We need a powered walking frame for people relearning to walk after a stroke or spinal injury. It straps to the trunk and legs and drives both hips and both knees. The wearer balances on two ordinary forearm crutches, and a therapist walks behind and holds on. Clinics share one frame among many patients, so it has to refit from 1.6 m to 1.9 m tall, up to 100 kg, and hips 350 to 410 mm wide. We'd build about 30 a year.

Each driven joint needs 45 Nm continuous, 110 Nm peak and 150 degrees a second. Hips go from 30 degrees back to 120 forward, knees from straight to 120. The ankle must let the foot roll, and has to survive 110 Nm. The therapist may push 200 N on either handle. Aim for 26 kg including the crutches, and two hours on a charge. It must pass an 850 mm clear doorway at its widest setting. It's for indoor use, IP22. If the power fails or someone hits stop, the legs mustn't fold, and staff must be able to free a joint by hand afterwards. We also want to hang the empty frame from a two-hook hoist for test runs.

Keep parts and outside work under 14,000 euros a frame. We have a normal machine shop with an assembly bench and electronics test, and the usual suppliers within reach for castings, forgings, sheet metal, tube, plastics, rubber, printing, sewing, circuit boards and finishing.

The designer's answer:

**What the frame has to carry**

A 100 kg wearer and a 25 kg frame on one leg weigh 125 × 9.81 = 1,226 N. The foot stands under the body and the drives stand outside the hips, so this load also bends each leg sideways. The joints add 110 Nm in the walking plane. Body proportions for 1.6 to 1.9 m give thighs of about 390 to 465 mm and knee to sole of 455 to 540 mm.

**Decisions**

1. **Four drives, sprung ankles.** A driven ankle would repeat the drive core: reducer, motor and brake alone weigh 1.65 kg, so 3.3 kg for two, at the far end of the leg. The brief only asks the foot to roll. Two die springs per ankle do that.

2. **One drive core for all four joints.** This makes 120 identical units a year and serves the price aim. The arms, yokes, inner plates, window rims and covers differ between hip and knee.

3. **Motor beside the reducer.** In line, reducer (41), motor (34) and brake (13) stack to 88 mm before any wall or bearing. Side by side, the whole cover ends 85 mm from the reducer's output face. The belt between them also adds ratio. A 1.2 Nm motor on the 100:1 strain wave reducer alone gives 1.2 × 100 × 0.67 = 80 Nm, too little. With 25 and 35 teeth the ratio is 140:
   - peak 1.2 × 140 × 0.67 = 113 Nm; the reducer is rated for 110
   - continuous 0.5 × 140 × 0.67 = 47 Nm
   - speed on a run-down battery 21 / 24 × 4,400 / 140 = 27.5 rpm, or 165 degrees a second

4. **The reducer's own bearing carries the leg.** Its rollers sit 98 mm outboard of the foot's middle: 1,226 N × 0.098 m = 120 Nm of tilt, against 156 allowed. A second bearing would add width and mass, so only the hip is to get one, against a sideways slump.

5. **A brake that closes without power.** It sits on the input shaft, where 2 Nm holds 2 × 100 = 200 Nm at the joint. On the output it would need to make that torque itself. A key through a plugged 9 mm hole in the cover turns its hand release.

6. **Telescopic legs, pinned and clamped.** A 30 × 20 mm bar slides in a channel with 0.08 mm of play, so the groove's flanks take the joint torque. A ball-lock pin fixes the length in 5 mm steps, or 10 near the shortest setting, and two M8 screws clamp the bar so that it doesn't rattle. Clamping alone would leave length to friction. The slotted bar sees 89 MPa sideways (1,226 N × 104 mm on 1,433 mm³) and 38 MPa from 110 Nm, 127 together before the pin holes. Walking repeats such loads, so it is 7075. At full length 63 mm still overlap at the thigh and 64 at the shank.

7. **A closed tube across the pelvis.** Hip torque twists this beam. A 40 × 40 × 3 steel tube carries 110 Nm at 13 MPa of shear. A lengthwise slot for width screws would open the section and raise that to about 250 MPa, nearly all that this steel bears in shear. So the rear wall has just two holes a side for these screws, and each slide inside has a row of six threads at 17.5 mm pitch. Acetal strips guide the slide in the drawn bore.

8. **Ankle.** Each spring (112 N/mm) is caught on its own plunger, 3 mm compressed: 336 N × 22 mm keeps the foot level up to 7.4 Nm. At 15 degrees either way the rocker meets solid lands. The two bushes take 1,226 N × 115 mm = 141 Nm of tilt.

9. **Foot and cuffs.** The foot plate is 315 mm long with 305 between the cup walls, enough for the roughly 290 mm foot of a 1.9 m wearer. Snowboard-type toothed straps and ratchets are bought: they open quickly and need no tooling. The thigh cuff's metal hoop stops under the seat, so its inner plastic wing can flex for large thighs.

10. **Backpack and wiring.** Seven groups of three lithium-ion cells in series give 257 Wh, an average of 128 W over two hours. Battery, computer and power board sit on a closed 3 mm back plate that separates them from the wearer. One harness runs to each drive; the knee's goes through the hip cover and is clipped to the thigh in loops. They unplug under the battery door, so a leg comes away whole.

**How the pieces are made at 30 frames a year**

- Arms, yokes, side arms, cuff brackets, shank bars, rockers, back posts and foot plates: milled 7075. Forging dies wouldn't pay back.
- Drive housings, lids, leg sleeves, spring blocks and foot brackets: milled 6061. Reducer and bearing seats are finished in one set-up so they line up.
- Back plate, inner plates and hoops: laser cut 6061; the hoops are then bent.
- Covers, pad caps, heel cups and backpack: printed PA12. Hip and knee covers come in four shapes at 30 each a year, so the price aim rules out injection moulds. Walls are mostly 2.5 mm.
- Keypads: NBR, pressed in a simple two-part mould.
- Input shafts, ankle pins and plungers: turned.
- Pelvic beam: sawn from drawn square steel tube (E355, stress-relieved), drilled, milled to size where the posts grip it, and plated black. Handlebar: bent from round 6061 tube.
- Glide strips, window rims and stop pads: cut from plastic and rubber sheet.
- Cuff shells: ABS, cut flat and bent hot.
- Vest, pads and liners: cut flat and sewn.
- Bought: reducers, motors, brakes, belts, bearings, springs, straps, buckles, battery, computer and crutches.

**Assembly and service**

1. Fit bearing, shaft and reducer in the housing, then motor, belt, lid, brake and driver board.
2. Screw on the arm, then the yoke with its stop pads. Add the side arm at the hip and the sleeves at the knee.
3. Fit the inner plates with the joint encoders. Plug each harness into its driver and close the drive covers.
4. Build cuffs, ankles and feet; pin and clamp the bars.
5. Build beam, handlebar, posts and electronics on the back plate; slide both legs into the beam.
6. Fit the backpack case, plug the harnesses into the power board through its hatch, and close the door. Thread the vest's tapes through the back plate's ears, and run the gait on the hoist before anyone wears it.

The drive lid lifts off for a belt change. The vest unthreads for washing.

**Check against the brief**

- Height 1.6 to 1.9 m: met; thigh 370 to 490, knee to sole 420 to 590 mm.
- Hip width: met; 317 to 457 mm between pads, in 35 mm steps.
- 100 kg wearer: to be tested for standing and walking, missed for a sideways slump (see the end). The pelvic beam is the weak spot, an estimated 234 MPa at a hole's edge at the widest setting, and 234 × 1.045 = 245 with the frame's real mass. 6061 yields at 240, so the beam is steel, which yields at 450. Steps swing that edge by ±123 MPa, and this steel should endure about ±165 there. An aluminium tube would have to be 50 × 50 × 5; it would save 0.4 kg, but run into the battery tray. The ankle rocker's upright is 20 mm thick and sees 85 + 26 = 111 MPa at a screw hole; at 14 mm it would see 170 + 37 = 207, too much for walking loads.
- 45 and 110 Nm: not shown yet. The motor's 47 and 113 rest on an assumed efficiency of 0.67; below 110 / (1.2 × 140) = 0.655 the peak is missed, and it has no margin in the reducer. Efficiency, and heat under the closed covers at 45 Nm, are to be tested; if either falls short, the motor must be stronger.
- 150 degrees a second: met by calculation, 165 even on a run-down battery; the controller holds it to 150. A motor wound for 3,500 rpm would give only 21 / 24 × 150 = 131 there. The 4,400 rpm winding takes a quarter more current, so the driver boards are laid out for 25 A peak instead of 20.
- Joint ranges: met; hips go from 30 degrees back to 120 forward, knees from 0 to 120, and the metal stops lie 5 degrees beyond.
- Ankle 110 Nm: to be tested. The springs give about 26 Nm at the stops, which carry the rest.
- 200 N on a handle: to be proof-loaded. 200 N × 148 mm bends the tube with about 88 MPa at the post's bolt hole, before twist and the hole's edge effect.
- 26 kg with crutches: missed, estimated at 31.6, of which 0.9 is the price of steel in the beam. This also raises the one-leg loads by 4.5%. Gaiters, hip bearings and any larger reducers add to that, with no cheap cut in sight: can the clinics accept it?
- 850 mm doorway: met, 738 at the widest.
- Two hours: to be tested.
- IP22: missed at the drives. The arm windows admit a finger, though a guard keeps it off the belt. The arm can still crush it, so a folding gaiter round the arm must close each window; a stiff shutter would have nowhere to go when the arm reaches the window's end. Whether the gaiter keeps a test finger out at both stops is to be tested. Drips are to be tested.
- Locking and hand release: locking is met by calculation up to the reducer's 110 Nm peak, missed beyond it. The brake slips at 200 Nm or later: driven backward, the reducer may pass on only 2 − 1 / 0.67 = 0.51 of a load, which makes it 200 / 0.51 = 392. So a harder load on a locked reducer is to be tested. Jumping teeth would fold the leg: the reducer's momentary limit must exceed 400 Nm. If that takes a size larger, housing and belt must grow too, as only 3 mm lie between reducer and motor. The hand release is drawn, but how hard staff must pull to turn a freed joint back through its reducer has to be measured.
- Hoist: met; one M8 eye bolt on each side arm for the empty frame. By DIN 580 each bears 140 kg straight up, and the whole frame weighs under 32.
- 14,000 euros: not costed. The common drive, printed covers and bought straps serve it, but all parts and outside work must be priced before release.

Limits still open: the leg bows sideways by an estimated 3 to 4.5 degrees on one foot, and the ankle isn't stiff enough to stand on without crutches. Unless the clinics can work with that bow, the 20 mm bars must be thicker. A heavy wearer must help with the arms when rising; can patients do so after a stroke? If not, the knees need stronger drives. The vest closes only down to about 900 mm round, so slim wearers need padding until a second, smaller vest is drawn.

A limp leg held straight out asks about 100 Nm, which the hip can't hold for long. So each driver is to reckon its motor's heat from the current. At nine tenths of the limit the computer is to close the brake, and only then let the torque go, so that nobody drops. This control isn't in the model yet.

One limit weighs more than these, and here the frame misses its need. The reducer bearing isn't sized for a body hanging from one hip. A sideways slump does that, so the hip needs a second bearing inboard of the arm, sized for it, in a much stronger plate than the 3 mm one there. The load of such a slump has to be worked out first.

The model doesn't have this bearing, the gaiters or a reducer with a proven momentary limit yet; all three hold up its release.

design.py (build123d, millimetres) builds the pieces and their assembly, and ends with product, the parts list, where each made piece names the folder of its shop programs. Its other words: bodies: what moves as one, the first standing still; joins: how the copies of a body hold; joints: a tree, each at 0 in the pose drawn; stops: copies that meet at the end of a range; couples: gears, screws, belts and cables; followers: pushed along until they touch; springs: their two ends; cables: drawn only; order: each copy with the way it comes from, and how far; show: about six seconds of the product at work; stands: false if it is held, hung or bolted down; mounted: what a wall, door or bench holds; beside: lies by the product; yearly: how many are made in a year; spec: the ratings, loads, sizes and flows of such a product; drives: what moves each axis; tools: tool points with their payload; balances: it walks, flies, swims or balances. Part 1 of 5:

FILE: design.py
"""Lower-limb rehabilitation exoskeleton: four driven joints, telescopic legs, sprung ankles, backpack and vest."""
import functools
import math
from contextlib import contextmanager

from build123d import *


# ---------------------------------------------------------------- stance
LEAN, DRIVE_X = 17, 248  # torso leaning back, reducer faces from the middle
HANDS = {"left": 1, "right": -1}
HIP_FLEX, KNEE_FLEX = 68, 85
HIP_RANGE, KNEE_RANGE, ANKLE_SWING = (-30, 120), (0, 120), 15
THIGH, THIGH_RANGE = 420, (370, 490)
SHANK, SOLE_DROP, SHANK_RANGE = 380, 75, (420, 590)  # knee to ankle, ankle to sole, knee to sole
HIP_Z = THIGH * math.cos(math.radians(LEAN + HIP_FLEX)) + SHANK + SOLE_DROP
WIDTH_STEP, WIDTH_STEPS = 17.5, 2
WIDTH_TRAVEL = WIDTH_STEPS * WIDTH_STEP
WEARER = {"thigh": 10, "shank": 4.6, "foot": 1.4}  # kg, one leg of a 100 kg wearer
THIGH_TRAVEL = tuple(v - THIGH for v in THIGH_RANGE)
SHANK_TRAVEL = tuple(v - SHANK - SOLE_DROP for v in SHANK_RANGE)

PITCH = {3: 0.5, 4: 0.7, 5: 0.8, 6: 1, 8: 1.25, 12: 1.75}
CLEAR = {3: 3.4, 4: 4.5, 5: 5.5, 6: 6.6, 8: 9}
CORE = {2.5: 2.05, 3: 2.5, 4: 3.3, 5: 4.2, 6: 5, 8: 6.8, 12: 10.2}
CONE_D, CONE_SUNK = 13.44, 0.2  # head of an ISO 10642 M6, and how far it lies under the face
CLINCH_HOLE, RIVET_HOLE = {4: 5.4, 5: 6.4}, 4.2
LEAD_IN, WASHER_T, WIDE_WASHER_T, SMALL_WASHER_T, BOARD_T = 0.5, 1.6, 1.2, 0.5, 1.6


def polar(r, angle):
    return r * math.cos(math.radians(angle)), r * math.sin(math.radians(angle))


def ring_of(count, d, start=0, x=0):
    return [(x + polar(d / 2, start + 360 * k / count)[0], polar(d / 2, start + 360 * k / count)[1]) for k in range(count)]


def both(*points):
    """Points and their twins across the x axis."""
    return [(x, s * y) for x, y in points for s in (1, -1)]


# ---------------------------------------------------------------- drive core
# Drive frame: z outward along the joint axis from the reducer's output face, x toward the motor.
REDUCER_D, REDUCER_L, FLANGE_D, PILOT_D, PILOT_H = 85, 41, 60, 20, 3  # strain wave unit, size 25
REDUCER_RATIO, MOTOR_TEETH, INPUT_TEETH, BELT_PITCH, BELT_W = 100, 25, 35, 3, 9  # HTD 252-3M-9
MOTOR_X, MOTOR_D, MOTOR_L, MOTOR_PILOT, MOTOR_SHAFT, MOTOR_FLAT, TENSION = 80.9, 70, 34, 22, 8, 3.3, 3
OUTPUT_SCREWS, CASE_SCREWS = ring_of(8, 42, 22.5), ring_of(8, 76)
MOTOR_SCREWS, MOTOR_LEADS = ring_of(4, 50, 45, MOTOR_X), both((MOTOR_X, 28))
HOUSING_R, TAIL_X, TAIL_Y, MOTOR_ROOM = 46, 120, 45, 37.5
PILLAR_X, PILLAR_Y = ((52, 70), (102, TAIL_X)), 27
SEAT_Z, FLOOR_Z, BEARING_Z, BOSS_D, YOKE_THREAD = 33, 46, 42, 12, 20
BEARING_BORE, BEARING_D, BEARING_W, BEARING_BOSS = 12, 24, 6, 32  # 6901
BEARING_FLANGE, BEARING_FLANGE_T = 26.5, 1.5  # F6901, the one in the housing
RACE_D, BALL_W, BALL_DEPTH = 15.9, 2, 0.7
BEARING_SEAT, BEARING_JOURNAL = BEARING_D - 0.02, BEARING_BORE + 0.01  # N7 and k5
LID_SEAT = BEARING_D + 0.01  # H7: its bearing floats under a wave washer, and the lid lifts off for a change of belt
PULLEY_Z, PULLEY_L, BELT_Z = BEARING_Z + BEARING_W, 13, 50
LID_Z, LID_TOP, LID_R, LID_WINDOW, GUARD_R, LID_POCKET = 63, 68, 34, 20, 23.2, (19, 103, -21, 21)
YOKE_SCREWS, LID_SCREWS, LID_DOWELS, DOWEL_D = both((60, 38), (111, 34)), both((56, 38), (109, 35)), both((44, 38)), 6
RING_DOWELS, RING_DOWEL_D, RING_DOWEL_L, RING_SEAT = YOKE_SCREWS[:2], 8, 16, 5  # push fits round two of the screws, whose heads shut them in: they centre the yoke and take its torque
BRAKE_D, BRAKE_L, BRAKE_FLANGE, BRAKE_SCREWS = 68, 13, 8.5, ring_of(3, 60, 180)  # 2 Nm before the reducer hold 200 at the joint, 1.8 times the peak
RELEASE_AT, RELEASE_HOLE = (-16, 0), 9  # a key reaches the brake's hand release through the cover
SHAFT_END_D, SHAFT_Z, COLLAR_D, COLLAR_Z = 11, (26, 79), 15, 39
KEY_W, KEY_L, KEY_DEPTH, KEYS = 4, 9, 2.5, ((32.5, 11), (54.5, 12), (73, 11))  # DIN 6885: z and shaft size
DRIVER_X, DRIVER_L, DRIVER_W, DRIVER_LIFT = 75, 80, 72, 3
DRIVER_HOLES = both((-35, 26), (35, 26))
ENCODER_L, ENCODER_W, ENCODER_HOLES = 28, 38, both((0, 15))
PEG_D, PEG_H, PEG_HOLE, MAGNET_SEAT = 10, 8, 8, 6.05

# ---------------------------------------------------------------- arms, yokes and telescopic links
# With the joint's 110 Nm as well, the slotted bars carry 127 MPa and the sleeves 104.
PLATE_T, HUB_R, LINK_W = 12, 32, 40
HEAD_BORE, HUB_SUNK = 11, 4  # counterbores for M6
# The screws of a lap take its bending, and two dowels its torque: 3.1 kN on each at 110 Nm, with no help from friction.
LAP, LAP_DOWELS, LAP_L = [(8, 0), *both((29, 7.5), (45, 7.5))], [(20, 0), (55, 0)], 62  # from a sleeve's end; one hole only lies where the plate bends most
WEB_T, BAR_W, BAR_TOP, GROOVE_PLAY, SLIDE_PLAY = 6, 30, 26, 0.08, 0.2  # the flanks of a groove take the joint's torque
SLOT_W, TICK_PITCH, TICK_W, TICK_L, TICK_DEPTH = 8.5, 10, 2, 12, 0.4
CRANK_R, CRANK_FILLET, CRANK_TAPER, HIP_ARM_L = (44, 58), 5, (54, 66), 252
THIGH_SLEEVE, THIGH_CLAMPS = (124, 301), (246, 268)  # from the knee axis; at the shortest thigh their heads still pass the hip cover
SHANK_SLEEVE, SHANK_CLAMPS = (50, 284), (232, 267)
THIGH_LAP, THIGH_DOWELS, SHANK_LAP, SHANK_DOWELS = ([(ends[0] + x, y) for x, y in spots] for ends in (THIGH_SLEEVE, SHANK_SLEEVE) for spots in (LAP, LAP_DOWELS))
RISER_X, RISER_W, RISER_H, INSERT_D, INSERT_L, LOCK_WASHER_T = (198, 280), 32, 6, 12, 12, 2  # on a sleeve's back, under cuff and clamps, whose threads are steel inserts
# A ball-lock pin across sleeve and bar locks the length. The bar has a hole for each tick, and a second hole in the sleeve halves the step.
INDEX_D, INDEX_Z, INDEX_PULL, THIGH_INDEX, SHANK_INDEX = 5.1, (WEB_T + BAR_TOP) / 2, 65, (257, 282), (242, 257)
THIGH_SCALE, SHANK_SCALE, CLIP_X = (140, 16), (90, 18), (153, 257)  # first tick and number of ticks; harness clips
SHANK_BAR_L, KNEE_ARM_L, TONGUE_X = 295, SHANK_SLEEVE[0] + LAP_L, THIGH_SLEEVE[0] + LAP_L
YOKE_R, YOKE_BORE, OVERTRAVEL = 66, 34.5, 5
YOKE_WINDOWS = {"hip": [(50, 86, 0)], "knee": [(54, 78, 0), *[(18, *polar(50, a)) for a in (58, 82, 106)]]}  # size and place
BUFFER, BUFFER_X, BUFFER_PROUD = (18, 14), 47, 3.2  # it takes 4 J before the arm meets metal
SWING = {"hip": (-90 - HIP_RANGE[1], -90 - HIP_RANGE[0]), "knee": (KNEE_RANGE[0] - 180, KNEE_RANGE[1] - 180)}  # the arm's ends, from the tail
# An inner plate stands on both horns of its yoke and on two posts behind them; two dowels centre its encoder.
PLATE_POSTS = {"hip": [(-35, 68), (73, -38), (-17, 112), (94, 38)], "knee": [polar(60, 138), (73, -38), polar(60, 70), (94, 38)]}
PLATE_DOWELS, PLATE_DOWEL_D = {"hip": [(-17, 102), (94, -38)], "knee": [polar(60, 94), (94, -38)]}, 4

# ---------------------------------------------------------------- covers and pads
COVER_R, COVER_X, COVER_Y, COVER_CORNER, COVER_TOP, COVER_EDGE, WALL = 78, 127, 54, 26, 85, 13, 2.5
INNER_Z, INNER_T, WINDOW_Z, LIP_W, LIP_H, RIM_T = -17, 3, 28, 5, 2, 3
COVE = {"hip": (98, 87, 42, 100, 260), "knee": (82, 85, 26, 102, 258)}  # radius and z of its centre line, its size, from and to
COVE_BLEND, WINDOW = 6, {"hip": (129, 320), "knee": (159, 320)}
TOWER, TOWER_Z = [(-76, 0), (-75, 66, 40), (-47, 125, 10), (24, 125, 8), (52, 40), (0, 0)], 37
COVER_SCREWS = {"hip": [(-74, 94), (66, 76), (88, 70), (88, -70)], "knee": [polar(90, 148), polar(90, 76), (70, 75), (88, -70)]}  # each beside the wall nearest to this
RIM_SCREWS = {"hip": (150, 195, 240, 285), "knee": (180, 235, 290)}
CAP_D, CAP_H, CAP_EDGE, CAP_SCREWS = 140, 13.5, 9, ring_of(3, 112, 180)
PAD_D, PAD_H, ANKLE_PAD_D, ANKLE_PAD_H, PAD_CLOTH, PAD_EDGE = 125, 21, 84, 16, 1, 2
KEYPAD_ANGLE, KEYPAD_Z, KEYPAD_L, KEYPAD_W, KEYPAD_T, BUTTON_D = 108, 11, 68, 26, 3, 15
BUTTONS = [(-24, -1), (-8, 2.5), (8, -2.5), (24, 1)]
KEY_BOARD_R, KEY_BOARD_L, KEY_BOARD_W, KEY_BOARD_HOLES, SWITCH_H = 62, 62, 20, [(-16, -6), (16, 6)], 1.5
KEY_CROWN, KEY_SKIN, KEY_GAP = COVER_R + KEYPAD_T + 2.5, 1.2, 0.5  # skin and gap to the switch
HARNESS_D, GLAND_BOX = 7, (-14, 13, -21, 15, 9)  # the box on the knee cover: its four sides and its height
GROMMET_HOLE, PLUG_HOLE = 11, 16  # a harness's eight-pole plug passes the larger; the smaller is slit to an edge

# ---------------------------------------------------------------- cuffs and straps
CUFF_T, CUFF_R, FACET, LINER_T, LINER_OVER, RIB_T, RIB_W = 2, 29, 26, 5, 5, 4, 22
# The thigh's hoop ends under the seat, and leaves the inner wing free. At rest the cuff fits a thigh of 150; one of 190 opens it with 18 N (1% strain), and the straps draw it in.
CUFF = {"thigh": dict(x=214, width=135, front=55, depth=92, seat=44, tip=70), "shank": dict(x=215, width=120, front=65, depth=76, seat=34, tip=44)}
CUFF_TURNS, CUFF_INSET, CUFF_SCREW_GAP, STRAP_Y, ANCHOR = (30, 30, 30, 30, 45), 28, 18, 31, 22
HOOP_T, HOOP_W, HOOP_END_W, HOOP_END, HOOP_RIVETS = 4, 44, 18, 30, (6, 18)
SEAT_HOOP_W, SEAT_RIVETS = 50, both((15, 18.5))  # the thigh's, from the middle of the seat
BRACKET_T, BRACKET_TIP, BRACKET_W, BRACKET_FRONT, BRACKET_REACH = 8, 5, 28, 33, 152  # carries 510 N at the cuff
BRACKET_TAPER, BRACKET_SLOTS = (45, 78), ((-25, 32), (86, 142))
LADDER_W, LADDER_T, TOOTH_PITCH, TOOTH_H, STRAP_W, STRAP_T = 22, 3, 5, 1.2, 50, 6
# The lie of each strap: lengths, and how far each one turns in round the limb
LADDERS = {"thigh": [(36, 0), (90, 38), (90, 16)], "shank": [(36, 0), (130, 72), (50, 6)],
           "instep": [(20, 0), (54, 80), (70, 14)], "toe": [(20, 0), (28, 86), (84, 8)]}
PADDED = {"open": [(18, 0), (24, 66), (26, -42), (98, 0)], "laid": [(20, 0), (50, 150), (30, 0), (32, -34), (58, 0)], "shank": [(34, 0), (150, 40), (62, 0)],
          "instep": [(20, 0), (80, 80), (62, 0)], "toe": [(20, 0), (46, 78), (62, 0)]}
# Ratcheted home on its last hole a shank strap is 192 from screw to screw; a calf of 300 girth takes 220.
TAIL_L, TAIL_HOLES, TAIL_PITCH = {"shank": 102}, {"shank": 8}, 9

# ---------------------------------------------------------------- ankle and foot
# Ankle frame: x down the shank from the pin, y backward, z outward.
# The foot's middle lies 115 inboard of the pin: wearer and frame on one leg tilt it with 141 Nm, which is 63 MPa at the ends of the bushes.
PIN_D, PIN_END_D, BUSH_D, BUSH_L, BUSH_FLANGE = 16, 12, 18, 12, 24  # ISO 3547 flanged bushes
EYE_TOP, EYE_X, HUB_D, HUB_Z, ROCKER_Z, ROCKER_T = 12, -14.5, 26, 13.1, 27.1, 14
ROCKER_TOP = ROCKER_Z + ROCKER_T
UPRIGHT_X, UPRIGHT_TOP = 13, ROCKER_Z + 20  # below the fork's outer cheek the rocker is thicker: 111 MPa at a screw hole
BLOCK_X, BLOCK_Y, BLOCK_Z, CHEEK_Z, STOP_X, LAND_X, LAND_Z = -59, 34, (24.5, 49.5), 42.2, -6.2, -22, 14
# Each spring is caught on its own plunger with 336 N: the foot stays level up to 7.4 Nm, and 26 Nm bring it to a stop.
SPRING_Y, SPRING_Z, SPRING_HOLE, SPRING_ROD, SPRING_L, SPRING_X = 22, 37, 20, 10, 41, -12  # ISO 10243 die spring, 44 free, squeezed by 21% at most
NOSE_D, FLANGE_T, STEM_D, SHOULDER_ROUND, BOX_THREAD = 12, 3, 8, 15, 10
ROCKER_REACH, POST_W, BLOCK_SCREWS, BOX_SCREWS = 33.5, 36, [(-24, 0), (-42, 0)], both((-53, 7))
BOX_X, BOX_Y, BOX_Z, BOX_EDGE, ANKLE_PAD_X = (-97, 19), 38, (-9, 53), 6, -56
# Foot frame: x outward from the middle of the foot, y backward from the ankle, z up from the tread.
FOOT_X, FOOT_W, TOE, HEEL, FOOT_R, TAB_X, TAB_Y = 160, 146, -215, 100, 62, 136, 26
SOLE_T, FOOT_PLATE_T, INSOLE_T, CUP_WALL, CUP_FLANGE, TOE_RIM = 3, 12, 3, 4, 18, 4.5
FOOT_TOP = SOLE_T + FOOT_PLATE_T
POST_X = DRIVE_X + ROCKER_Z - FOOT_X
GUSSET_W, GUSSET_CHEEK, POST_PLAY, POST_THREAD = 46, 6, 0.06, 13
GUSSET = [(POST_X - 35, FOOT_TOP), (POST_X + GUSSET_CHEEK, FOOT_TOP), (POST_X + GUSSET_CHEEK, 53), (POST_X - 13, 53), (POST_X - 35, 27)]
GUSSET_SCREWS, POST_SCREWS = both((POST_X - 26, 15), (POST_X - 8, 15)), (25, 44)
CUP_SCREWS, TOE_SCREW = [(s * x, y) for x, y in ((59, -140), (59, -76), (59, 26), (35, 79)) for s in (1, -1)], (0, -192)
CUP_SIDE = [(-152, 0), (-142, 40, 14), (-108, 40, 14), (-92, 12, 8), (-60, 12, 8), (-44, 46, 14), (26, 42, 30), (66, 66, 30), (110, 66), (110, 0)]
FOOT_STRAPS = {"instep": (-28, 30, 28), "toe": (-125, 24, 0)}  # y, height of the screw, forward tilt
TAB_FLARE = (-58, 44)
# Between the windows, ribs fan out from the tab to toe, middle and heel. 1226 N on the middle or the ball, or 110 Nm at the toe, give 125 MPa; all on the heel, 170.
FOOT_RIM, WINDOW_R = 4, 7
FOOT_WINDOWS = [[(4, -220), (80, -220), (80, -144), (6, -144)], [(-4, -220), (-80, -220), (-80, -144), (-5, -144)], [(8, -136), (80, -136), (80, -80), (42, -80)],
                [(-5, -136), (-80, -136), (-80, -80), (10, -80)], [(14, -72), (-80, -72), (-80, -27), (40, -19)], [(42, -12), (-80, -23), (-80, 22), (42, 13)],
                [(38, 22), (-80, 31), (-80, 82), (-2, 70)], [(0, 79), (-80, 89), (0, 130), (80, 89)], [(48, 38), (80, 38), (80, 81), (7, 71)]]

# ---------------------------------------------------------------- pelvis and backpack
# Torso frame: x to the wearer's left, y backward and z up from the hip axis.
BACK_Y, BACK_T = 124, 3  # rear face of the back plate
BEAM, BEAM_WALL, BEAM_X, BEAM_Z, BEAM_BOLT_X = 40, 3, 203, 104, 28
CRUSH_HOLE = 12.2  # in the rear wall, for the sleeves that the two bolts clamp through
# The tube is milled to size on three faces where a post grips it. The notch is a push fit, and so shallow that the post's screws clamp the tube to the plate.
BEAM_SEAT_W, BEAM_SKIM, BEAM_NIP = 14, 0.3, 0.04
BEAM_Y = BACK_Y + BEAM / 2
# The tube's bore is as drawn. Each slide runs on four acetal strips, which are skimmed to suit that bore and keep its corners 2 clear.
GLIDE_X, GLIDE_W, GLIDE_T, GLIDE_SUNK, GLIDE_RUNOUT = (76, 202), 20, 3, 1, 20
SLIDE, SLIDE_X, CLAMP_X, CLAMP_TURNS = BEAM - 2 * (BEAM_WALL + GLIDE_T - GLIDE_SUNK) - SLIDE_PLAY, 72, 137, 16
# Two screws through the tube's rear wall clamp a slide, in two neighbours of its row of threads. The tube stays a closed section for the hip's torque.
SLIDE_CLAMPS, SLIDE_THREADS = ([CLAMP_X + k * WIDTH_STEP for k in range(-more, more + 2)] for more in (0, WIDTH_STEPS))
WIDTH_STOP_X = CLAMP_X - 1.5  # a screw in the tube's floor stands in the lower strip's slot, and stops the slide at the widest
SLIDE_BORE, SLIDE_BORE_Z, SLIDE_BORE_END = 18, -1.5, 232
# Side arm and slide are one angle, with no joint at the corner: wearer and frame on one leg and the hip's 110 Nm stress it with 160 MPa.
SIDE_ARM_T, SIDE_ARM_ROOT, SIDE_ARM_FRONT, SIDE_ARM_TAPER, CORNER_R, TAB_H = 18, (-3, 23), -40, (60, 110), 12, 32
EYE_AT, LUG_R = (100, -7), 10  # the eye bolt's thread lies in a lug beside the arm
SIDE_ARM_LAP, SIDE_ARM_DOWELS = both((-31, 8.5), (9, 8.5)), [(-34, 0), (0, 0)]
HANDLE_D, HANDLE_WALL, HANDLE_X, HANDLE_Z, GRIP_D, GRIP_L, GRIP_TOP = 22, 2, 228, 217, 30, 130, 417
HANDLE_BEND = 55  # two and a half diameters
HANDLE_Y = BACK_Y + HANDLE_D / 2
POST_AT, POST_T, POST_Z, POST_SCREW_Z = 80, 12, (62, 362), (74, 134, 285, 345)
POST_BRIDGE, POST_WAIST = 17, 46  # behind the beam, and over all at the handlebar
CASE_X, CASE_Z, CASE_DEPTH, CASE_CORNER, CASE_EDGE = 95, (0, 425), 72, 22, 14
PLATE_BOTTOM = 42  # below it the case has a front wall of its own
CASE_SEAM, TONGUE_H = 46, 10  # the case is longer than the printer's room and has a seam
PACK_SCREWS = [(s * x, z) for x, z in ((46, 70), (58, 408)) for s in (1, -1)]
BATTERY, BATTERY_Z, BATTERY_LIFT, TRAY_H, TRAY_SEAT, TRAY_SCREWS = (132, 58, 68), 165, 6.4, 46, 2.5, [(-45, 165), (45, 165)]
TRAY_FLARE, FINGER_X, FINGER_W, FINGER_ROOM = 4, 25, 24, 16  # the tray's mouth, and the notches over and under the battery
DOOR, DOOR_SCREWS, HATCH = (140, 76), [(0, 118), (0, 212), (0, 298)], (-64, 64, 221, 289)  # the hatch lies over battery plug, harness plugs and main fuse
VENTS, VENT_W, VENT_PITCH, LOUVRE_T = ((18, 2), (330, 6)), 60, 9, 6  # height of the first and their number
POWER_Z, POWER_L, POWER_W, POWER_HOLES, BOARD_LIFT = 272, 130, 72, both((-60, 31), (60, 31)), 5
COMPUTER_AT, COMPUTER_HOLES = (-26, 344), both((-29, 24.5), (29, 24.5))  # 58 x 49, as on a Raspberry Pi
CONTACTOR_AT, RESISTOR_AT = (48, 345), (-22, 388)
STOP_AT, SWITCH_AT, CHARGE_AT = (24, 160), (-14, 160), (-38, 160)
GLAND_Z, GLANDS = 32, {"hip": 46, "knee": 24}  # in each side: height, and how far behind the plate

# ---------------------------------------------------------------- vest
BACK_PAD, BACK_PAD_T, VEST_BOARD_T, WEBBING_T = [(150, 24, 30), (100, 300, 200), (72, 452, 20)], 20, 2, 1.5
# Every strap ends on a tape that loops through a slot in an ear of the back plate and is locked in a three-bar slide. Unthreaded there, the vest comes off for washing.
ANCHOR_Z, ANCHOR_TOP_X, ANCHOR_IN, ANCHOR_FRONT = {"low": 66, "side": 165, "high": 246}, 46, 8, 78
EAR_SLOT, EAR_BAR, EAR_W, EAR_ROOT = (4, 27), 7, 43, (56, 76)  # 500 N on a tape bend the bar with 110 MPa
LOCK_L, LOCK_BAR, LOCK_T, LOCK_GAP, TUCK = 18, 3.5, 1.5, 3.2, 24  # a slide, and the tail that is turned back over it
VEST_WINDOWS = [(-32, 32, 122, 216), (-62, 62, 228, 306), (-32, 32, 318, 396), (96, 122, 44, 130), (-122, -96, 44, 130)]
FRONT_Y = BACK_Y - BACK_T - BACK_PAD_T - 2 * WEBBING_T
WING = {"left": [(0, 0), (292, 175, 25), (218, 346, 40), (0, 262)], "right": [(0, 0), (236, 140, 25), (190, 300, 40), (0, 262)]}
WING_T, WING_FLAP, WING_ROOT, WING_SLANT, BINDING_W, BINDING_T = 3, 22, (92, 294), 11, 12, 1
BINDING_END = {"left": 360, "right": 255}  # how far down it runs: the right wing's lowest band lies over its edge
WING_FOLD = {"left": (166, 13), "right": (180, 5)}
MESH = ((13, 40, 13, 1), (92, 10, 7, 3), (92, 104, 6, 3), (165, 10, 6, 3), (165, 84, 6, 3), (236, 52, 5, 2))  # start on the root, distance along, holes in a row, rows
BAND_W, BAND_ANGLE, BAND_START, BANDS = 40, 29, 16, ((56, 226), (128, 192), (202, 168))  # where each starts, and its length on the left wing
WAIST_BAND = (174, 110, 110, 90, 104)  # the right wing's bands lie folded under the left wing; they close from 900 to 1200 round
SHOULDER_W, SHOULDER_T, SHOULDER_FLAP, SHOULDER_R, TAPE_W = 68, 5, 30, 19, 25
SHOULDER_ROOT, SHOULDER_SLANT, SHOULDER_RUNS, SHOULDER_TURN = (54, 408), 35, (180, 180), 18  # a matched pair
SEAM_W, SEAM_DEPTH, SEAM_PITCH, YOKE_SEAM, HEM_W = 0.3, 0.3, 56, 400, 6  # stitched seams are drawn as the lines that the laser marks for them
BUCKLE_T, BAR_R, BUCKLE_BACK, TAPE_LOOP = 8, 1.5, 4, 32  # an adjuster's bar; how far it and the tape's turn lie from a shoulder strap's end
EYE_RUNS, EYE_TURN = (14, 4.4), 30  # beyond the bar a tail comes back onto its standing part
SEAT_STRAP_W, SEAT_STRAP_X, SEAT_SCREW_Z, SEAT_TOP, SEAT_TAB_AT, SEAT_TAB_L = 30, 18, (62, 78), 88, 95, 70
CRUTCHES = (((-366, -730, 0), (-458, -6, 412)), ((-470, -736, 0), (-572, -43, 430)))
CRUTCH_L, COLLAR_AT = 840, 278


# ================================================================ modelling helpers
CUT = Mode.SUBTRACT


def outline(points):
    """A face through (x, y) corners; a third number rounds that corner."""
    stops = []
    for a, b, c in zip(points[-1:] + points[:-1], points, points[1:] + points[:1]):
        p = Vector(*b[:2])
        if len(b) < 3:
            stops.append((p, None, p))
            continue
        u, v = (Vector(*a[:2]) - p).normalized(), (Vector(*c[:2]) - p).normalized()
        half = math.radians(u.get_angle(v)) / 2
        reach = b[2] / math.tan(half)
        stops.append((p + u * reach, p + (u + v).normalized() * (b[2] / math.sin(half) - b[2]), p + v * reach))
    edges = []
    for (start, middle, end), (following, _, _) in zip(stops, stops[1:] + stops[:1]):
        if middle is not None:
            edges.append(Edge.make_three_point_arc(start, middle, end))
        if (following - end).length > 1e-6:
            edges.append(Edge.make_line(end, following))
    face = Face(Wire(edges))
    return face if face.normal_at().Z > 0 else -face


def oblong(x0, x1, y0, y1, r=0):
    return outline([(x, y, r) if r else (x, y) for x, y in ((x0, y0), (x1, y0), (x1, y1), (x0, y1))])


def disc(d, x=0, y=0):
    return Pos(x, y) * Face(Wire.make_circle(d / 2))


def slot(x0, x1, w, y=0):
    """A slot along x between the centres of its ends."""
    return oblong(x0 - w / 2, x1 + w / 2, y - w / 2, y + w / 2, w / 2)


def sector(start, end, r=300):
    return outline([(0, 0), *[polar(r, start + (end - start) * k / 4) for k in range(5)]])


def drop(r, x, y, corner):
    """A circle about the origin, drawn out along x into a tail of half width y with rounded corners."""
    centre = Vector(x - corner, y - corner)
    side = math.degrees(math.atan2(centre.Y, centre.X) + math.acos((r - corner) / centre.length))
    upper = [Vector(*polar(r, side)), centre + Vector(*polar(corner, side)), centre + Vector(*polar(corner, side / 2)), centre + Vector(corner, 0)]
    lower = [Vector(p.X, -p.Y) for p in upper]
    return Face(Wire([Edge.make_three_point_arc(upper[0], (-r, 0), lower[0]), Edge.make_line(*lower[:2]), Edge.make_three_point_arc(*lower[1:]),
                      Edge.make_line(lower[3], upper[3]), Edge.make_three_point_arc(*upper[:0:-1]), Edge.make_line(upper[1], upper[0])]))


def corners(face, inner):
    """The sharp inside (or outside) corners of a face."""
    found = []
    for vertex in face.vertices():
        p = Vector(vertex)
        ways = [e.tangent_at(0) if (e @ 0 - p).length < 1e-4 else -e.tangent_at(1) for e in face.edges() if min((e @ 0 - p).length, (e @ 1 - p).length) < 1e-4]
        if len(ways) == 2 and ways[0].get_angle(ways[1]) < 172 and face.is_inside(p + (ways[0] + ways[1]).normalized() * 0.2) != inner:
            found.append(vertex)
    return found


def eased(sketch, inside=0, outside=0):
    """The face of a sketch with its inside and outside corners rounded."""
    face = sketch.faces()[0]
    for r, inner in ((inside, True), (outside, False)):
        if r and corners(face, inner):
            face = face.fillet_2d(r, corners(face, inner))
    return face


def prism(face, z0, z1, on=Plane.XY):
    return Solid.extrude(on * (Pos(0, 0, z0) * face), on.z_dir * (z1 - z0))


def layer(faces, z0, z1, mode=Mode.ADD, on=Plane.XY):
    """Extrudes faces between two heights into the part being built."""
    add([prism(face, z0, z1, on) for face in (faces if isinstance(faces, list) else faces.faces())], mode=mode)


def holes(points, d, z0, z1, on=Plane.XY):
    layer([disc(d, *p) for p in points], z0, z1, CUT, on)


def tapped(points, d, z, depth, on=Plane.XY):
    """Blind threads from z; the core hole goes three pitches deeper."""
    holes(points, d, z, z + depth, on)
    holes(points, CORE[d], z, z + depth + math.copysign(3 * PITCH[d], depth), on)


def turned(profile, mode=Mode.ADD, x=0, y=0):
    """Revolves (radius, z) corners about an upright axis."""
    add(Pos(x, y) * Solid.revolve(Plane.XZ * outline(profile), 360, Axis.Z), mode=mode)


def lead_in(d, z, way, x=0):
    """Chamfers the mouth of a bore that goes in from z along way."""
    turned([(0, z), (d / 2 + LEAD_IN, z), (d / 2, z + way * LEAD_IN), (0, z + way * LEAD_IN)], CUT, x)


def countersunk(points, z, way):
    """Seats for M6 heads that go in from z along way."""
    r = CONE_D / 2 + CONE_SUNK
    for p in points:
        turned([(0, z), (r, z), (1, z + way * (r - 1)), (0, z + way * (r - 1))], CUT, *p)


def softened(solid, r, z):
    """Rounds the edges that lie at a height."""
    return solid.fillet(r, [e for e in solid.edges() if abs(e.bounding_box().min.Z - z) < 1e-3 and e.bounding_box().size.Z < 1e-3])


def frame(origin, x=(1, 0, 0), z=(0, 0, 1)):
    return Location(Plane(origin=origin, x_dir=x, z_dir=z))


ALONG_X = Plane.YZ  # sketch x is y, sketch y is z, and it extrudes along +x
ALONG_Y = Plane(origin=(0, 0, 0), x_dir=(0, 0, 1), z_dir=(0, 1, 0))  # sketch x is z, sketch y is x
FLIP = Rot(180, 0, 0)


# A flat pattern is (face, thickness, bends); a bend is (x of its middle, skew, angle, inside radius, k).
def allowance(t, angle, r, k=0.5):
    return math.radians(abs(angle)) * (r + k * t)


def run_of(t, straights, angles, radii, k=0.5):
    """Length of a strip, its bends, and where each straight starts."""
    x, bends, starts = 0, [], []
    for straight, angle, r in zip(straights, angles, radii):
        starts.append(x)
        bends.append((x + straight + allowance(t, angle, r, k) / 2, 0, angle, r, k))
        x += straight + allowance(t, angle, r, k)
    return x + straights[-1], bends, starts + [x]


def swung(t, bend, share=1):
    """Where the flat lies after a share of one bend."""
    x, skew, angle, r, k = bend
    line, arc, axis = Pos(x, 0) * Rot(0, 0, skew), allowance(t, angle, r, k), t + r if angle > 0 else -r
    return line * Pos(-arc / 2, 0, axis) * Rot(0, -angle * share, 0) * Pos(arc / 2 - arc * share, 0, -axis) * line.inverse()


def facets(t, bends):
    places = [Location()]
    for bend in bends:
        places.append(places[-1] * swung(t, bend))
    return places


def folded(flat, t, bends):
    """The solid of a flat pattern after bending."""
    parts, rest, places = [], flat, facets(t, bends)
    for bend, place in zip(bends, places):
        line, arc = Pos(bend[0], 0) * Rot(0, 0, bend[1]), allowance(t, *bend[2:])
        parts.append(place * prism((rest - line * oblong(-arc / 2, 2000, -2000, 2000)).faces()[0], 0, t))
        sections, spans = [], []
        for k in range(9):
            x = arc * (k / 8 - 0.5)
            cut = Compound(((line.inverse() * flat) & Edge.make_line((x, -2000), (x, 2000))).edges()).bounding_box()
            spans.append((round(cut.min.Y, 3), round(cut.max.Y, 3)))
            sections.append(swung(t, bend, k / 8) * line * Wire.make_polygon([(x, cut.min.Y, 0), (x, cut.max.Y, 0), (x, cut.max.Y, t), (x, cut.min.Y, t)]))
        hinge = Axis(line * Pos(-arc / 2, 0, t + bend[3] if bend[2] > 0 else -bend[3]) * Rot(math.copysign(90, bend[2]), 0, 0))
        parts.append(place * (Solid.revolve(Face(sections[0]), abs(bend[2]), hinge) if len(set(spans)) == 1 else Solid.make_loft(sections)))
        rest = (rest - line * oblong(-2000, arc / 2, -2000, 2000)).faces()[0]
    parts.append(places[-1] * prism(rest, 0, t))
    return parts[0].fuse(*parts[1:], tol=1e-4).clean() if bends else parts[0]


def sheet_piece(pattern, seams=()):
    """seams: lines, each a frame in the flat and a length, that lie between the bends."""
    solid, (_, t, bends) = folded(*pattern), pattern
    with BuildPart() as piece:
        add(solid)
        for at, length in seams:
            facet = facets(t, bends)[sum(bend[0] < at.position.X for bend in bends)]
            layer([at * oblong(-SEAM_W / 2, SEAM_W / 2, -length / 2, length / 2)], t - SEAM_DEPTH, t, CUT, Plane(facet))
    return piece.part


def pierced(face, cutouts):
    return (face - cutouts).faces()[0] if cutouts else face


def along(path, s):
    """The frame at length s along a strap that starts along x and curls toward -z."""
    place = Location()
    for length, turn in path:
        run = min(s, length)
        if turn:
            r = length / math.radians(turn)
            place = place * Pos(0, 0, -r) * Rot(0, turn * run / length, 0) * Pos(0, 0, r)
        else:
            place = place * Pos(run, 0, 0)
        s -= run
    return place * Pos(s, 0, 0)


def band(path, start, end, w, z0, z1):
    """A stretch of strap of width w, between two heights over its path."""
    marks = sorted({start, end, *(s for k in range(len(path)) if start < (s := sum(p[0] for p in path[:k + 1])) < end)})
    spot = lambda s, z: (along(path, s) * Pos(0, -w / 2, z)).position
    edges = [Edge.make_line(spot(s, z0), spot(s, z1)) for s in (start, end)]
    for z in (z0, z1):
        for a, b in zip(marks, marks[1:]):
            p, m, q = spot(a, z), spot((a + b) / 2, z), spot(b, z)
            edges.append(Edge.make_line(p, q) if ((p + q) / 2 - m).length < 1e-4 else Edge.make_three_point_arc(p, m, q))
    return Solid.extrude(Face(Wire.combine(edges)[0]), (0, w, 0))


# ================================================================ standard parts
def shank(d, length, top=0):
    return [(d / 2, top), (d / 2, 0.12 * d - length), (0.38 * d, -length), (0, -length)]


def hex_socket(af, z0, z1):
    layer(outline(ring_of(6, af / math.cos(math.pi / 6))), z0, z1, CUT)


def make_cap_screw(d, length):
    head, key = {2.5: (4.5, 2), 3: (5.5, 2.5), 4: (7, 3), 5: (8.5, 4), 6: (10, 5), 8: (13, 6)}[d]
    with BuildPart() as screw:
        turned([(0, d), (0.45 * head, d), (head / 2, 0.9 * d), (head / 2, 0), *shank(d, length)])
        hex_socket(key, 0.45 * d, d)
    return screw.part


def make_button_screw(d, length):
    head, high, key = {3: (5.7, 1.65, 2), 4: (7.6, 2.2, 2.5), 5: (9.5, 2.75, 3), 6: (10.5, 3.3, 4), 8: (14, 4.4, 5)}[d]
    with BuildPart() as screw:
        turned([(0, high), (0.3 * head, high, 0.3 * head), (head / 2, 0.2 * high), (head / 2, 0), *shank(d, length)])
        hex_socket(key, 0.4 * high, high)
    return screw.part


def make_countersunk_screw(length):
    with BuildPart() as screw:
        turned([(0, 0), (CONE_D / 2, 0), *shank(6, length, 3 - CONE_D / 2)])
        hex_socket(4, -2.5, 0)
    return screw.part


def make_hex_screw(d, length):
    af, high = {5: (8, 3.5)}[d]
    with BuildPart() as screw:
        layer(outline(ring_of(6, af / math.cos(math.pi / 6))), 0, high)
        turned([(0, 0), *shank(d, length)])
    return screw.part


def make_set_screw(d, length):
    with BuildPart() as screw:
        turned([(0, 0), *shank(d, length)])
        hex_socket(d / 2, -0.4 * length, 0)
    return screw.part


def make_ring(bore, d, length):
    """Washers, spacers and inserts, standing on z = 0, or hanging from it if length is negative."""
    with BuildPart() as ring:
        layer(disc(d), *sorted((0, length)))
        holes([(0, 0)], bore, *sorted((0, length)))
    return ring.part


def make_lock_nut(d):
    af, high, top = {5: (8, 4.7, 6.2), 6: (10, 5.2, 7)}[d]
    with BuildPart() as nut:
        layer(outline(ring_of(6, af / math.cos(math.pi / 6))), 0, high)
        layer(disc(af - 0.6), high, top)
        holes([(0, 0)], d, 0, top)
    return nut.part


def make_rivet(grip):
    with BuildPart() as rivet:
        turned([(0, 2.4), (2.4, 2.4, 2.4), (3.5, 0), (2, 0), (2, -grip), (3.5, -grip), (2.4, -grip - 2.4, 2.4), (0, -grip - 2.4)])
    return rivet.part


def make_sleeve_nut():
    with BuildPart() as nut:
        turned([(2, 1.7), (5.5, 1.7), (5.5, 0), (2.65, 0), (2.65, -1.8), (2, -1.8)])
    return nut.part


def make_clinch_nut(d):
    body, seat = {4: 7.9, 5: 8.7}[d] / 2, CLINCH_HOLE[d] / 2
    with BuildPart() as nut:
        turned([(d / 2, 2), (body, 2), (body, 0), (seat, 0), (seat, -0.9), (d / 2, -0.9)])
    return nut.part


def make_pin(d, length):
    """Dowels and disc magnets."""
    with BuildPart() as pin:
        layer(disc(d), 0, length)
        chamfer(pin.edges().filter_by(GeomType.CIRCLE), min(0.4, length / 15))
    return pin.part


def make_key():
    with BuildPart() as key:
        layer(slot((KEY_W - KEY_L) / 2, (KEY_L - KEY_W) / 2, KEY_W), 0, KEY_W)
    return key.part


def make_o_ring():
    with BuildPart() as ring:
        Torus(31.75, 0.75)
    return ring.part


def make_grommet(hole):
    """Split, so that it goes round a finished lead; the slit is left out"""
    r = hole / 2
    with BuildPart() as grommet:
        turned([(HARNESS_D / 2, 3), (r + 2, 3, 2), (r + 2, 0), (r, 0), (r, -WALL), (r + 1.5, -WALL), (r + 1.5, -WALL - 1.5), (HARNESS_D / 2, -WALL - 1.5)])
    return grommet.part


def make_blanking_plug():
    r = RELEASE_HOLE / 2
    with BuildPart() as plug:
        turned([(0, 1), (r + 1.5, 1, 0.8), (r + 1.5, 0), (r, 0), (r, -WALL), (r + 0.8, -WALL), (r - 0.5, -WALL - 1.2), (0, -WALL - 1.2)])
    return plug.part


def race(play=0):
    """From the top down, between a bearing's rings: the balls are drawn as a rib of the outer ring that runs in a groove of the inner one."""
    r, half = RACE_D / 2 - play, BALL_W / 2 + play
    return [(r, BEARING_W), (r, BEARING_W / 2 + half), (r - BALL_DEPTH, BEARING_W / 2 + half), (r - BALL_DEPTH, BEARING_W / 2 - half), (r, BEARING_W / 2 - half), (r, 0)]


def make_inner_ring():
    with BuildPart() as ring:
        turned([(BEARING_BORE / 2, 0), (BEARING_BORE / 2, BEARING_W), *race(0.05)])
    return ring.part


def make_outer_ring(flanged=False):
    r, under = BEARING_D / 2, BEARING_W - BEARING_FLANGE_T
    rim = [(r, under), (BEARING_FLANGE / 2, under), (BEARING_FLANGE / 2, BEARING_W)] if flanged else [(r, BEARING_W)]
    with BuildPart() as ring:
        turned([(r, 0), *rim, *race()])
    return ring.part


def make_wave_washer():
    """Four waves, drawn 0.1 into the bearing and into the brake."""
    gap, t = LID_TOP - PULLEY_Z - PULLEY_L - BEARING_W, 0.25
    waves = [(6 * k - 12, gap + 0.1 - t if k % 2 else -0.1) for k in range(5)]
    with BuildPart() as washer:
        layer(outline(waves + [(x, z + t) for x, z in waves[::-1]]), -BEARING_D, BEARING_D, on=Plane.XZ)
        layer([pierced(disc(BEARING_D - 0.4), [disc(BEARING_D - 5)])], -1, gap + 1, Mode.INTERSECT)
    return washer.part


# ================================================================ drive core, the same in all four joints
def housing_outline():
    return drop(HOUSING_R, TAIL_X, TAIL_Y, 12)

def make_drive_housing():
    """Carries reducer and motor on one floor; four pillars reach down to the yoke, four bosses up to the lid."""
    body, land = housing_outline(), PULLEY_Z - BEARING_FLANGE_T
    motor_room = [disc(2 * MOTOR_ROOM, MOTOR_X), oblong(0, TAIL_X + 1, -PILLAR_Y, PILLAR_Y)]
    sleeve_room = [Rot(0, 0, s * (SWING["knee"][1] + OVERTRAVEL)) * oblong(0, 200, -LINK_W / 2 - 0.5, LINK_W / 2 + 0.5) for s in (1, -1)]
    pillars = [eased(face, outside=2) for x0, x1 in PILLAR_X for face in ((body & oblong(x0, x1, -60, 60)) - motor_room - sleeve_room).faces()]
    bosses = [disc(BOSS_D, *p) for p in LID_SCREWS[2:]] + [slot(a[0], b[0], BOSS_D, a[1]) for a, b in zip(LID_DOWELS, LID_SCREWS)]
    with BuildPart() as housing:
        layer(body, SEAT_Z, FLOOR_Z)
        layer([disc(REDUCER_D)], SEAT_Z, REDUCER_L, CUT)
        layer(motor_room, SEAT_Z, REDUCER_L, CUT)
        layer(pillars, 0, SEAT_Z)
        layer(disc(BEARING_BOSS), FLOOR_Z, land)
        layer(bosses, FLOOR_Z, LID_Z)
        holes([(0, 0)], BEARING_SEAT, REDUCER_L, land)
        lead_in(BEARING_SEAT, land, -1)
        holes(CASE_SCREWS, CLEAR[4], REDUCER_L, FLOOR_Z)
        layer([slot(MOTOR_X - TENSION / 2, MOTOR_X + TENSION / 2, MOTOR_PILOT + 0.2)], REDUCER_L, FLOOR_Z, CUT)
        layer([slot(x - TENSION / 2, x + TENSION / 2, CLEAR[4], y) for x, y in MOTOR_SCREWS], REDUCER_L, FLOOR_Z, CUT)
        holes(MOTOR_LEADS, 9, REDUCER_L, FLOOR_Z)
        tapped(YOKE_SCREWS, 6, 0, YOKE_THREAD)
        holes(RING_DOWELS, RING_DOWEL_D, 0, RING_SEAT)
        tapped(LID_SCREWS, 4, LID_Z, -9)
        holes(LID_DOWELS, DOWEL_D, SEAT_Z, LID_Z)
    return housing.part


def driver_screws():
    return [(DRIVER_X + x, y) for x, y in DRIVER_HOLES]


def make_drive_lid():
    """Holds the outer input bearing, the brake and the driver board, whose heat it takes."""
    waist = [(-LID_R, LID_R, LID_R), (22, LID_R, 10), (38, 44, 6), (62, 44, 5), (68, 31, 7), (96, 31, 7), (103, 41, 5), (115, 41, 6)]
    with BuildPart() as lid:
        layer(outline(waist + [(x, -y, r) for x, y, r in waist[::-1]]), LID_Z, LID_TOP)
        layer(disc(BEARING_BOSS), PULLEY_Z + PULLEY_L, LID_Z)
        layer(oblong(*LID_POCKET, 7), LID_Z, (LID_Z + LID_TOP) / 2, CUT)
        holes([(0, 0)], LID_SEAT, PULLEY_Z + PULLEY_L, LID_TOP)
        lead_in(LID_SEAT, PULLEY_Z + PULLEY_L, 1)
        layer(slot(MOTOR_X - TENSION, MOTOR_X + TENSION, LID_WINDOW), LID_Z, LID_TOP, CUT)
        holes(LID_SCREWS, CLEAR[4], LID_Z, LID_TOP)
        holes(LID_DOWELS, DOWEL_D, LID_Z, LID_TOP)
        holes(BRAKE_SCREWS + driver_screws(), 3, LID_Z, LID_TOP)
    return lid.part


def keyway(z0, z1, d):
    layer(oblong(0, d / 2 + KEY_W - KEY_DEPTH + 0.2, -KEY_W / 2, KEY_W / 2), z0, z1, CUT)


def shaft_profile():
    (z0, z1), r, seat, top = SHAFT_Z, SHAFT_END_D / 2, BEARING_JOURNAL / 2, PULLEY_Z + PULLEY_L + BEARING_W
    return [(r - LEAD_IN, z0), (r, z0 + LEAD_IN), (r, COLLAR_Z), (COLLAR_D / 2, COLLAR_Z), (COLLAR_D / 2, BEARING_Z), (seat, BEARING_Z),
            (seat, top), (r, top + LEAD_IN), (r, z1 - LEAD_IN), (r - LEAD_IN, z1)]


def make_input_shaft():
    with BuildPart() as shaft:
        turned([(0, SHAFT_Z[0]), *shaft_profile(), (0, SHAFT_Z[1])])
        for z, d in KEYS:
            layer(Pos(0, z) * Rot(0, 0, 90) * slot((KEY_W - KEY_L) / 2, (KEY_L - KEY_W) / 2, KEY_W), d / 2 - KEY_DEPTH, d, CUT, ALONG_X)
        tapped([(0, 0)], 3, SHAFT_Z[0], 8)
    return shaft.part


def make_reducer_case():
    """Circular spline and the outer ring of the crossed-roller bearing."""
    r, bore = REDUCER_D / 2, FLANGE_D / 2 + 0.05
    with BuildPart() as case:
        turned([(bore, 2), (r - 1, 2), (r, 3), (r, 10), (r - 0.6, 10.5), (r, 11), (r, 19), (r - 1.5, 19), (r - 1.5, 22), (r, 22), (r, REDUCER_L - LEAD_IN), (r - LEAD_IN, REDUCER_L),
                (32.9, REDUCER_L), (32.9, REDUCER_L - 1.15), (30.8, REDUCER_L - 1.15), (30.8, REDUCER_L), (bore - 0.5, REDUCER_L), (bore - 0.5, 18.1), (bore, 18.1), (bore, 14.1),
                (bore + 3, 14.1), (bore + 3, 5.9), (bore, 5.9)])
        tapped(CASE_SCREWS, 4, REDUCER_L, -9)
    return case.part


def make_reducer_output():
    """Output flange, inner ring and flexspline cup."""
    r = FLANGE_D / 2
    with BuildPart() as output:
        turned([(PILOT_D / 2, 0), (r, 0), (r, 6), (r + 3, 6), (r + 3, 14), (r, 14), (r, 18), (r - 0.6, 18), (r - 0.6, 39), (r - 1.6, 39), (r - 1.6, 18), (PILOT_D / 2, 18)])
        tapped(OUTPUT_SCREWS, 6, 0, 12)
    return output.part


def make_wave_generator():
    r, bore = FLANGE_D / 2 - 1.7, SHAFT_END_D / 2
    with BuildPart() as cam:
        turned([(bore, SHAFT_Z[0]), (10, SHAFT_Z[0]), (10, 32), (r - 7, 32), (r - 7, 30), (r, 30), (r, 38), (r - 7, 38), (r - 7, 36), (10, 36), (10, COLLAR_Z), (bore, COLLAR_Z)])
        keyway(SHAFT_Z[0], COLLAR_Z, SHAFT_END_D)
    return cam.part


def make_motor_stator():
    """Case with windings, Hall sensors and the encoder's cap."""
    top, r, bore = REDUCER_L, MOTOR_D / 2, MOTOR_SHAFT / 2 + 0.03
    low = top - MOTOR_L
    with BuildPart() as stator:
        turned([(0, low - 6), (15, low - 6), (15, low), (r - 1, low), (r, low + 1), (r, top), (MOTOR_PILOT / 2, top), (MOTOR_PILOT / 2, top + 3), (bore, top + 3),
                (bore, top - 7), (20.5, top - 7), (20.5, low + 4), (bore, low + 4), (bore, low - 2), (0, low - 2)])
        tapped(ring_of(4, 50, 45), 4, top, -8)
    return stator.part


def make_motor_rotor():
    top, r = REDUCER_L, MOTOR_SHAFT / 2
    low = top - MOTOR_L
    with BuildPart() as rotor:
        turned([(0, low - 1), (r, low - 1), (r, low + 4.1), (20, low + 4.1), (20, top - 7.1), (r, top - 7.1), (r, LID_TOP - 1), (0, LID_TOP - 1)])
        layer(oblong(MOTOR_FLAT, r + 1, -r, r), PULLEY_Z + 6, LID_TOP, CUT)
    return rotor.part


def pulley_r(teeth):
    return teeth * BELT_PITCH / 2 / math.pi - 0.38


def toothed_wheel(teeth):
    r = pulley_r(teeth)
    layer(pierced(disc(2 * r), [disc(1.9, *p) for p in ring_of(teeth, 2 * r - 0.6)]), BELT_Z - 0.5, BELT_Z + BELT_W + 0.5)


def make_input_pulley():
    """Without flanges: the belt slides onto it from above."""
    with BuildPart() as pulley:
        toothed_wheel(INPUT_TEETH)
        layer(disc(COLLAR_D + 0.8), PULLEY_Z, PULLEY_Z + PULLEY_L)
        holes([(0, 0)], BEARING_BORE + 0.02, PULLEY_Z, PULLEY_Z + PULLEY_L)
        keyway(PULLEY_Z, PULLEY_Z + PULLEY_L, BEARING_BORE)
    return pulley.part


def make_motor_pulley():
    with BuildPart() as pulley:
        toothed_wheel(MOTOR_TEETH)
        for z in (BELT_Z - 1.3, BELT_Z + BELT_W + 0.5):
            layer(disc(2 * pulley_r(MOTOR_TEETH) + 4), z, z + 0.8)
        layer(disc(16), BELT_Z, LID_TOP - 1)
        holes([(0, 0)], MOTOR_SHAFT, PULLEY_Z, LID_TOP)
        holes([(0, LID_Z + 1)], 3, 0, 9, ALONG_X)
    return pulley.part


def make_belt():
    big, small = pulley_r(INPUT_TEETH), pulley_r(MOTOR_TEETH)
    side = math.degrees(math.acos((big - small) / MOTOR_X))

    def loop(extra):
        a, b = Vector(*polar(big + extra, side)), Vector(MOTOR_X, 0) + Vector(*polar(small + extra, side))
        c, d = Vector(b.X, -b.Y), Vector(a.X, -a.Y)
        return Face(Wire([Edge.make_three_point_arc(a, (-big - extra, 0), d), Edge.make_line(d, c), Edge.make_three_point_arc(c, (MOTOR_X + small + extra, 0), b), Edge.make_line(b, a)]))

    teeth = [Vector(*polar(big - 0.2, side)) + Vector(*polar(BELT_PITCH * k, side - 90)) for k in range(4, 24)]
    with BuildPart() as belt:
        layer(pierced(loop(1.2), [loop(0)]), BELT_Z, BELT_Z + BELT_W)
        layer([disc(1.8, *p) for p in both(*[(v.X, v.Y) for v in teeth])], BELT_Z, BELT_Z + BELT_W)
    return belt.part


def make_belt_guard():
    """Stands between floor and lid, round the motor's screws: fingers that come in by the arm's window stop here."""
    def plan(r):
        return outline([(-r, r, r), (-r, -r, r), (MOTOR_X + r + 1.5, -r, r - 19), (MOTOR_X + r + 1.5, r, r - 19)])

    with BuildPart() as guard:
        layer(pierced(plan(GUARD_R), [plan(GUARD_R - 1.4)]), FLOOR_Z, LID_Z - 0.2)
    return guard.part


def make_brake_body():
    """Coil, springs and armature; a quarter turn of the cam in its top lifts the armature by hand."""
    r = BRAKE_D / 2
    with BuildPart() as brake:
        turned([(9.1, 0), (r, 0), (r, BRAKE_FLANGE), (r - 7.5, BRAKE_FLANGE), (r - 7.5, BRAKE_L), (9.1, BRAKE_L), (9.1, 4.1), (r - 8, 4.1), (r - 8, 1.9), (9.1, 1.9)])
        holes(BRAKE_SCREWS, CLEAR[3], 0, BRAKE_L)
        layer([pierced(disc(10, *RELEASE_AT), [disc(8.5, *RELEASE_AT)])], BRAKE_L - 1, BRAKE_L, CUT)
        layer(Pos(*RELEASE_AT) * outline(ring_of(6, 4 / math.cos(math.pi / 6))), BRAKE_L - 4, BRAKE_L, CUT)
    return brake.part


def make_brake_disc():
    bore, r = SHAFT_END_D / 2, BRAKE_D / 2 - 8.5
    with BuildPart() as rotor:
        turned([(bore, 0.3), (9, 0.3), (9, 2), (r, 2), (r, 4), (9, 4), (9, 10.5), (bore, 10.5)])
        keyway(0, BRAKE_L, SHAFT_END_D)
    return rotor.part


def bare_board(length, width, screws, pegs=()):
    with BuildPart() as board:
        layer(oblong(-length / 2, length / 2, -width / 2, width / 2, 2), 0, BOARD_T)
        holes(screws, 3.2, 0, BOARD_T)
        for p in pegs:
            holes([p], 3, 0, BOARD_T)
    return board.part


def make_driver_board():
    return bare_board(DRIVER_L, DRIVER_W, DRIVER_HOLES, [(HARNESS_SOCKET + s * 6.85, DRIVER_W / 2 - 4.6) for s in (1, -1)])  # pegs of the Micro-Fit socket


def make_encoder_board():
    return bare_board(ENCODER_L, ENCODER_W, ENCODER_HOLES)


def make_key_board():
    return bare_board(KEY_BOARD_L, KEY_BOARD_W, KEY_BOARD_HOLES)


def make_thermal_pad():
    with BuildPart() as pad:
        layer(oblong(-22, 22, -5, 5), 0, DRIVER_LIFT + 0.5)
    return pad.part


def peg_profile():
    stem = PEG_HOLE / 2 - 0.025
    return [(0, 0), (stem - LEAD_IN, 0), (stem, -LEAD_IN), (stem, -PLATE_T), (PEG_D / 2, -PLATE_T), (PEG_D / 2, -PLATE_T - PEG_H)]


def make_magnet_peg():
    """Carries the joint encoder's magnet on the arm's hub."""
    end = -PLATE_T - PEG_H
    with BuildPart() as peg:
        turned([*peg_profile(), (MAGNET_SEAT / 2, end), (MAGNET_SEAT / 2, end + 3), (0, end + 3)])
    return peg.part


# ================================================================ arms, yokes and links
def hub():
    """Pilot and bolt circle of an output arm."""
    turned([(0, 0), (PILOT_D / 2 - 0.01, 0), (PILOT_D / 2 - 0.01, PILOT_H - LEAD_IN), (PILOT_D / 2 - 0.01 - LEAD_IN, PILOT_H), (0, PILOT_H)])
    holes(OUTPUT_SCREWS, CLEAR[6], -PLATE_T, 0)
    holes(OUTPUT_SCREWS, HEAD_BORE, -PLATE_T, HUB_SUNK - PLATE_T)
    holes([(0, 0)], PEG_HOLE, -PLATE_T, PILOT_H)


def clamp_slot(first, last, travel):
    """The slot in a bar for two clamp screws; its ends stop the travel."""
    return slot(first + travel[0] + (SLOT_W - 8) / 2, last + travel[1] - (SLOT_W - 8) / 2, SLOT_W)


def index_holes(first, last):
    """A row along a bar, on the line that sideways bending leaves unstressed."""
    return [(INDEX_Z, x) for x in range(first, last + 1, TICK_PITCH)]


def hip_arm_index():
    return index_holes(*(length - THIGH_INDEX[0] for length in THIGH_RANGE))


def hip_arm_plan():
    half = [(0, LINK_W / 2), (CRANK_TAPER[0], LINK_W / 2, 12), (CRANK_TAPER[1], BAR_W / 2, 12), (HIP_ARM_L, BAR_W / 2, 3)]
    return eased(disc(2 * HUB_R) + outline(half + [(x, -y, *r) for x, y, *r in half[::-1]]), inside=10)


def make_hip_arm():
    """Cranks out beside the reducer and runs on as the thigh's sliding bar."""
    (near, far), r = CRANK_R, CRANK_FILLET
    side = outline([(-HUB_R, -PLATE_T), (far, -PLATE_T), (far, WEB_T, r), (HIP_ARM_L, WEB_T), (HIP_ARM_L, BAR_TOP), (near, BAR_TOP), (near, 0, r), (-HUB_R, 0)])
    with BuildPart() as arm:
        layer(hip_arm_plan(), -PLATE_T, BAR_TOP)
        layer(side, -LINK_W, LINK_W, Mode.INTERSECT, Plane.XZ)
        hub()
        layer(clamp_slot(THIGH - THIGH_CLAMPS[1], THIGH - THIGH_CLAMPS[0], THIGH_TRAVEL), WEB_T, BAR_TOP, CUT)
        holes(hip_arm_index(), INDEX_D, -BAR_W, BAR_W, ALONG_Y)
    return arm.part


def make_knee_arm():
    with BuildPart() as arm:
        layer(eased(disc(2 * HUB_R) + oblong(0, KNEE_ARM_L, -LINK_W / 2, LINK_W / 2), inside=10, outside=3), -PLATE_T, 0)
        hub()
        holes(SHANK_LAP, 6, -PLATE_T, 0)
        holes(SHANK_DOWELS, DOWEL_D, -PLATE_T, 0)
    return arm.part


def ticks(first, count):
    return [first + TICK_PITCH * k for k in range(count)]


def sleeve(ends, lap, dowels, clamps, index, cuff, scale, clips=()):
    """A channel for the sliding bar, with a scale on each flank so that it serves either leg."""
    groove = (BAR_W + GROOVE_PLAY) / 2
    with BuildPart() as channel:
        layer(oblong(*ends, -LINK_W / 2, LINK_W / 2), 0, BAR_TOP)
        layer(oblong(*ends, -groove, groove), WEB_T, BAR_TOP, CUT)
        layer(oblong(*RISER_X, -RISER_W / 2, RISER_W / 2, 10), -RISER_H, 0)
        holes(lap, CLEAR[6], 0, WEB_T)
        countersunk(lap, WEB_T, -1)
        holes(dowels, DOWEL_D, 0, WEB_T)
        holes([(x, 0) for x in clamps], INSERT_D, -RISER_H, WEB_T)
        holes(both((cuff, 10)), 5, -RISER_H, WEB_T)
        for x in clips:
            holes([(x, 0)], 4, -RISER_H, WEB_T)
        holes([(INDEX_Z, x) for x in index], INDEX_D, -LINK_W, LINK_W, ALONG_Y)
        for s in (1, -1):
            layer([slot(-TICK_W, TICK_L, TICK_W, x) for x in ticks(*scale)], s * (LINK_W / 2 - TICK_DEPTH), s * LINK_W, CUT, ALONG_Y)
    return channel.part


def make_thigh_sleeve():
    return sleeve(THIGH_SLEEVE, THIGH_LAP, THIGH_DOWELS, THIGH_CLAMPS, THIGH_INDEX, CUFF["thigh"]["x"], THIGH_SCALE, CLIP_X[1:])


def make_shank_sleeve():
    return sleeve(SHANK_SLEEVE, SHANK_LAP, SHANK_DOWELS, SHANK_CLAMPS, SHANK_INDEX, CUFF["shank"]["x"], SHANK_SCALE)
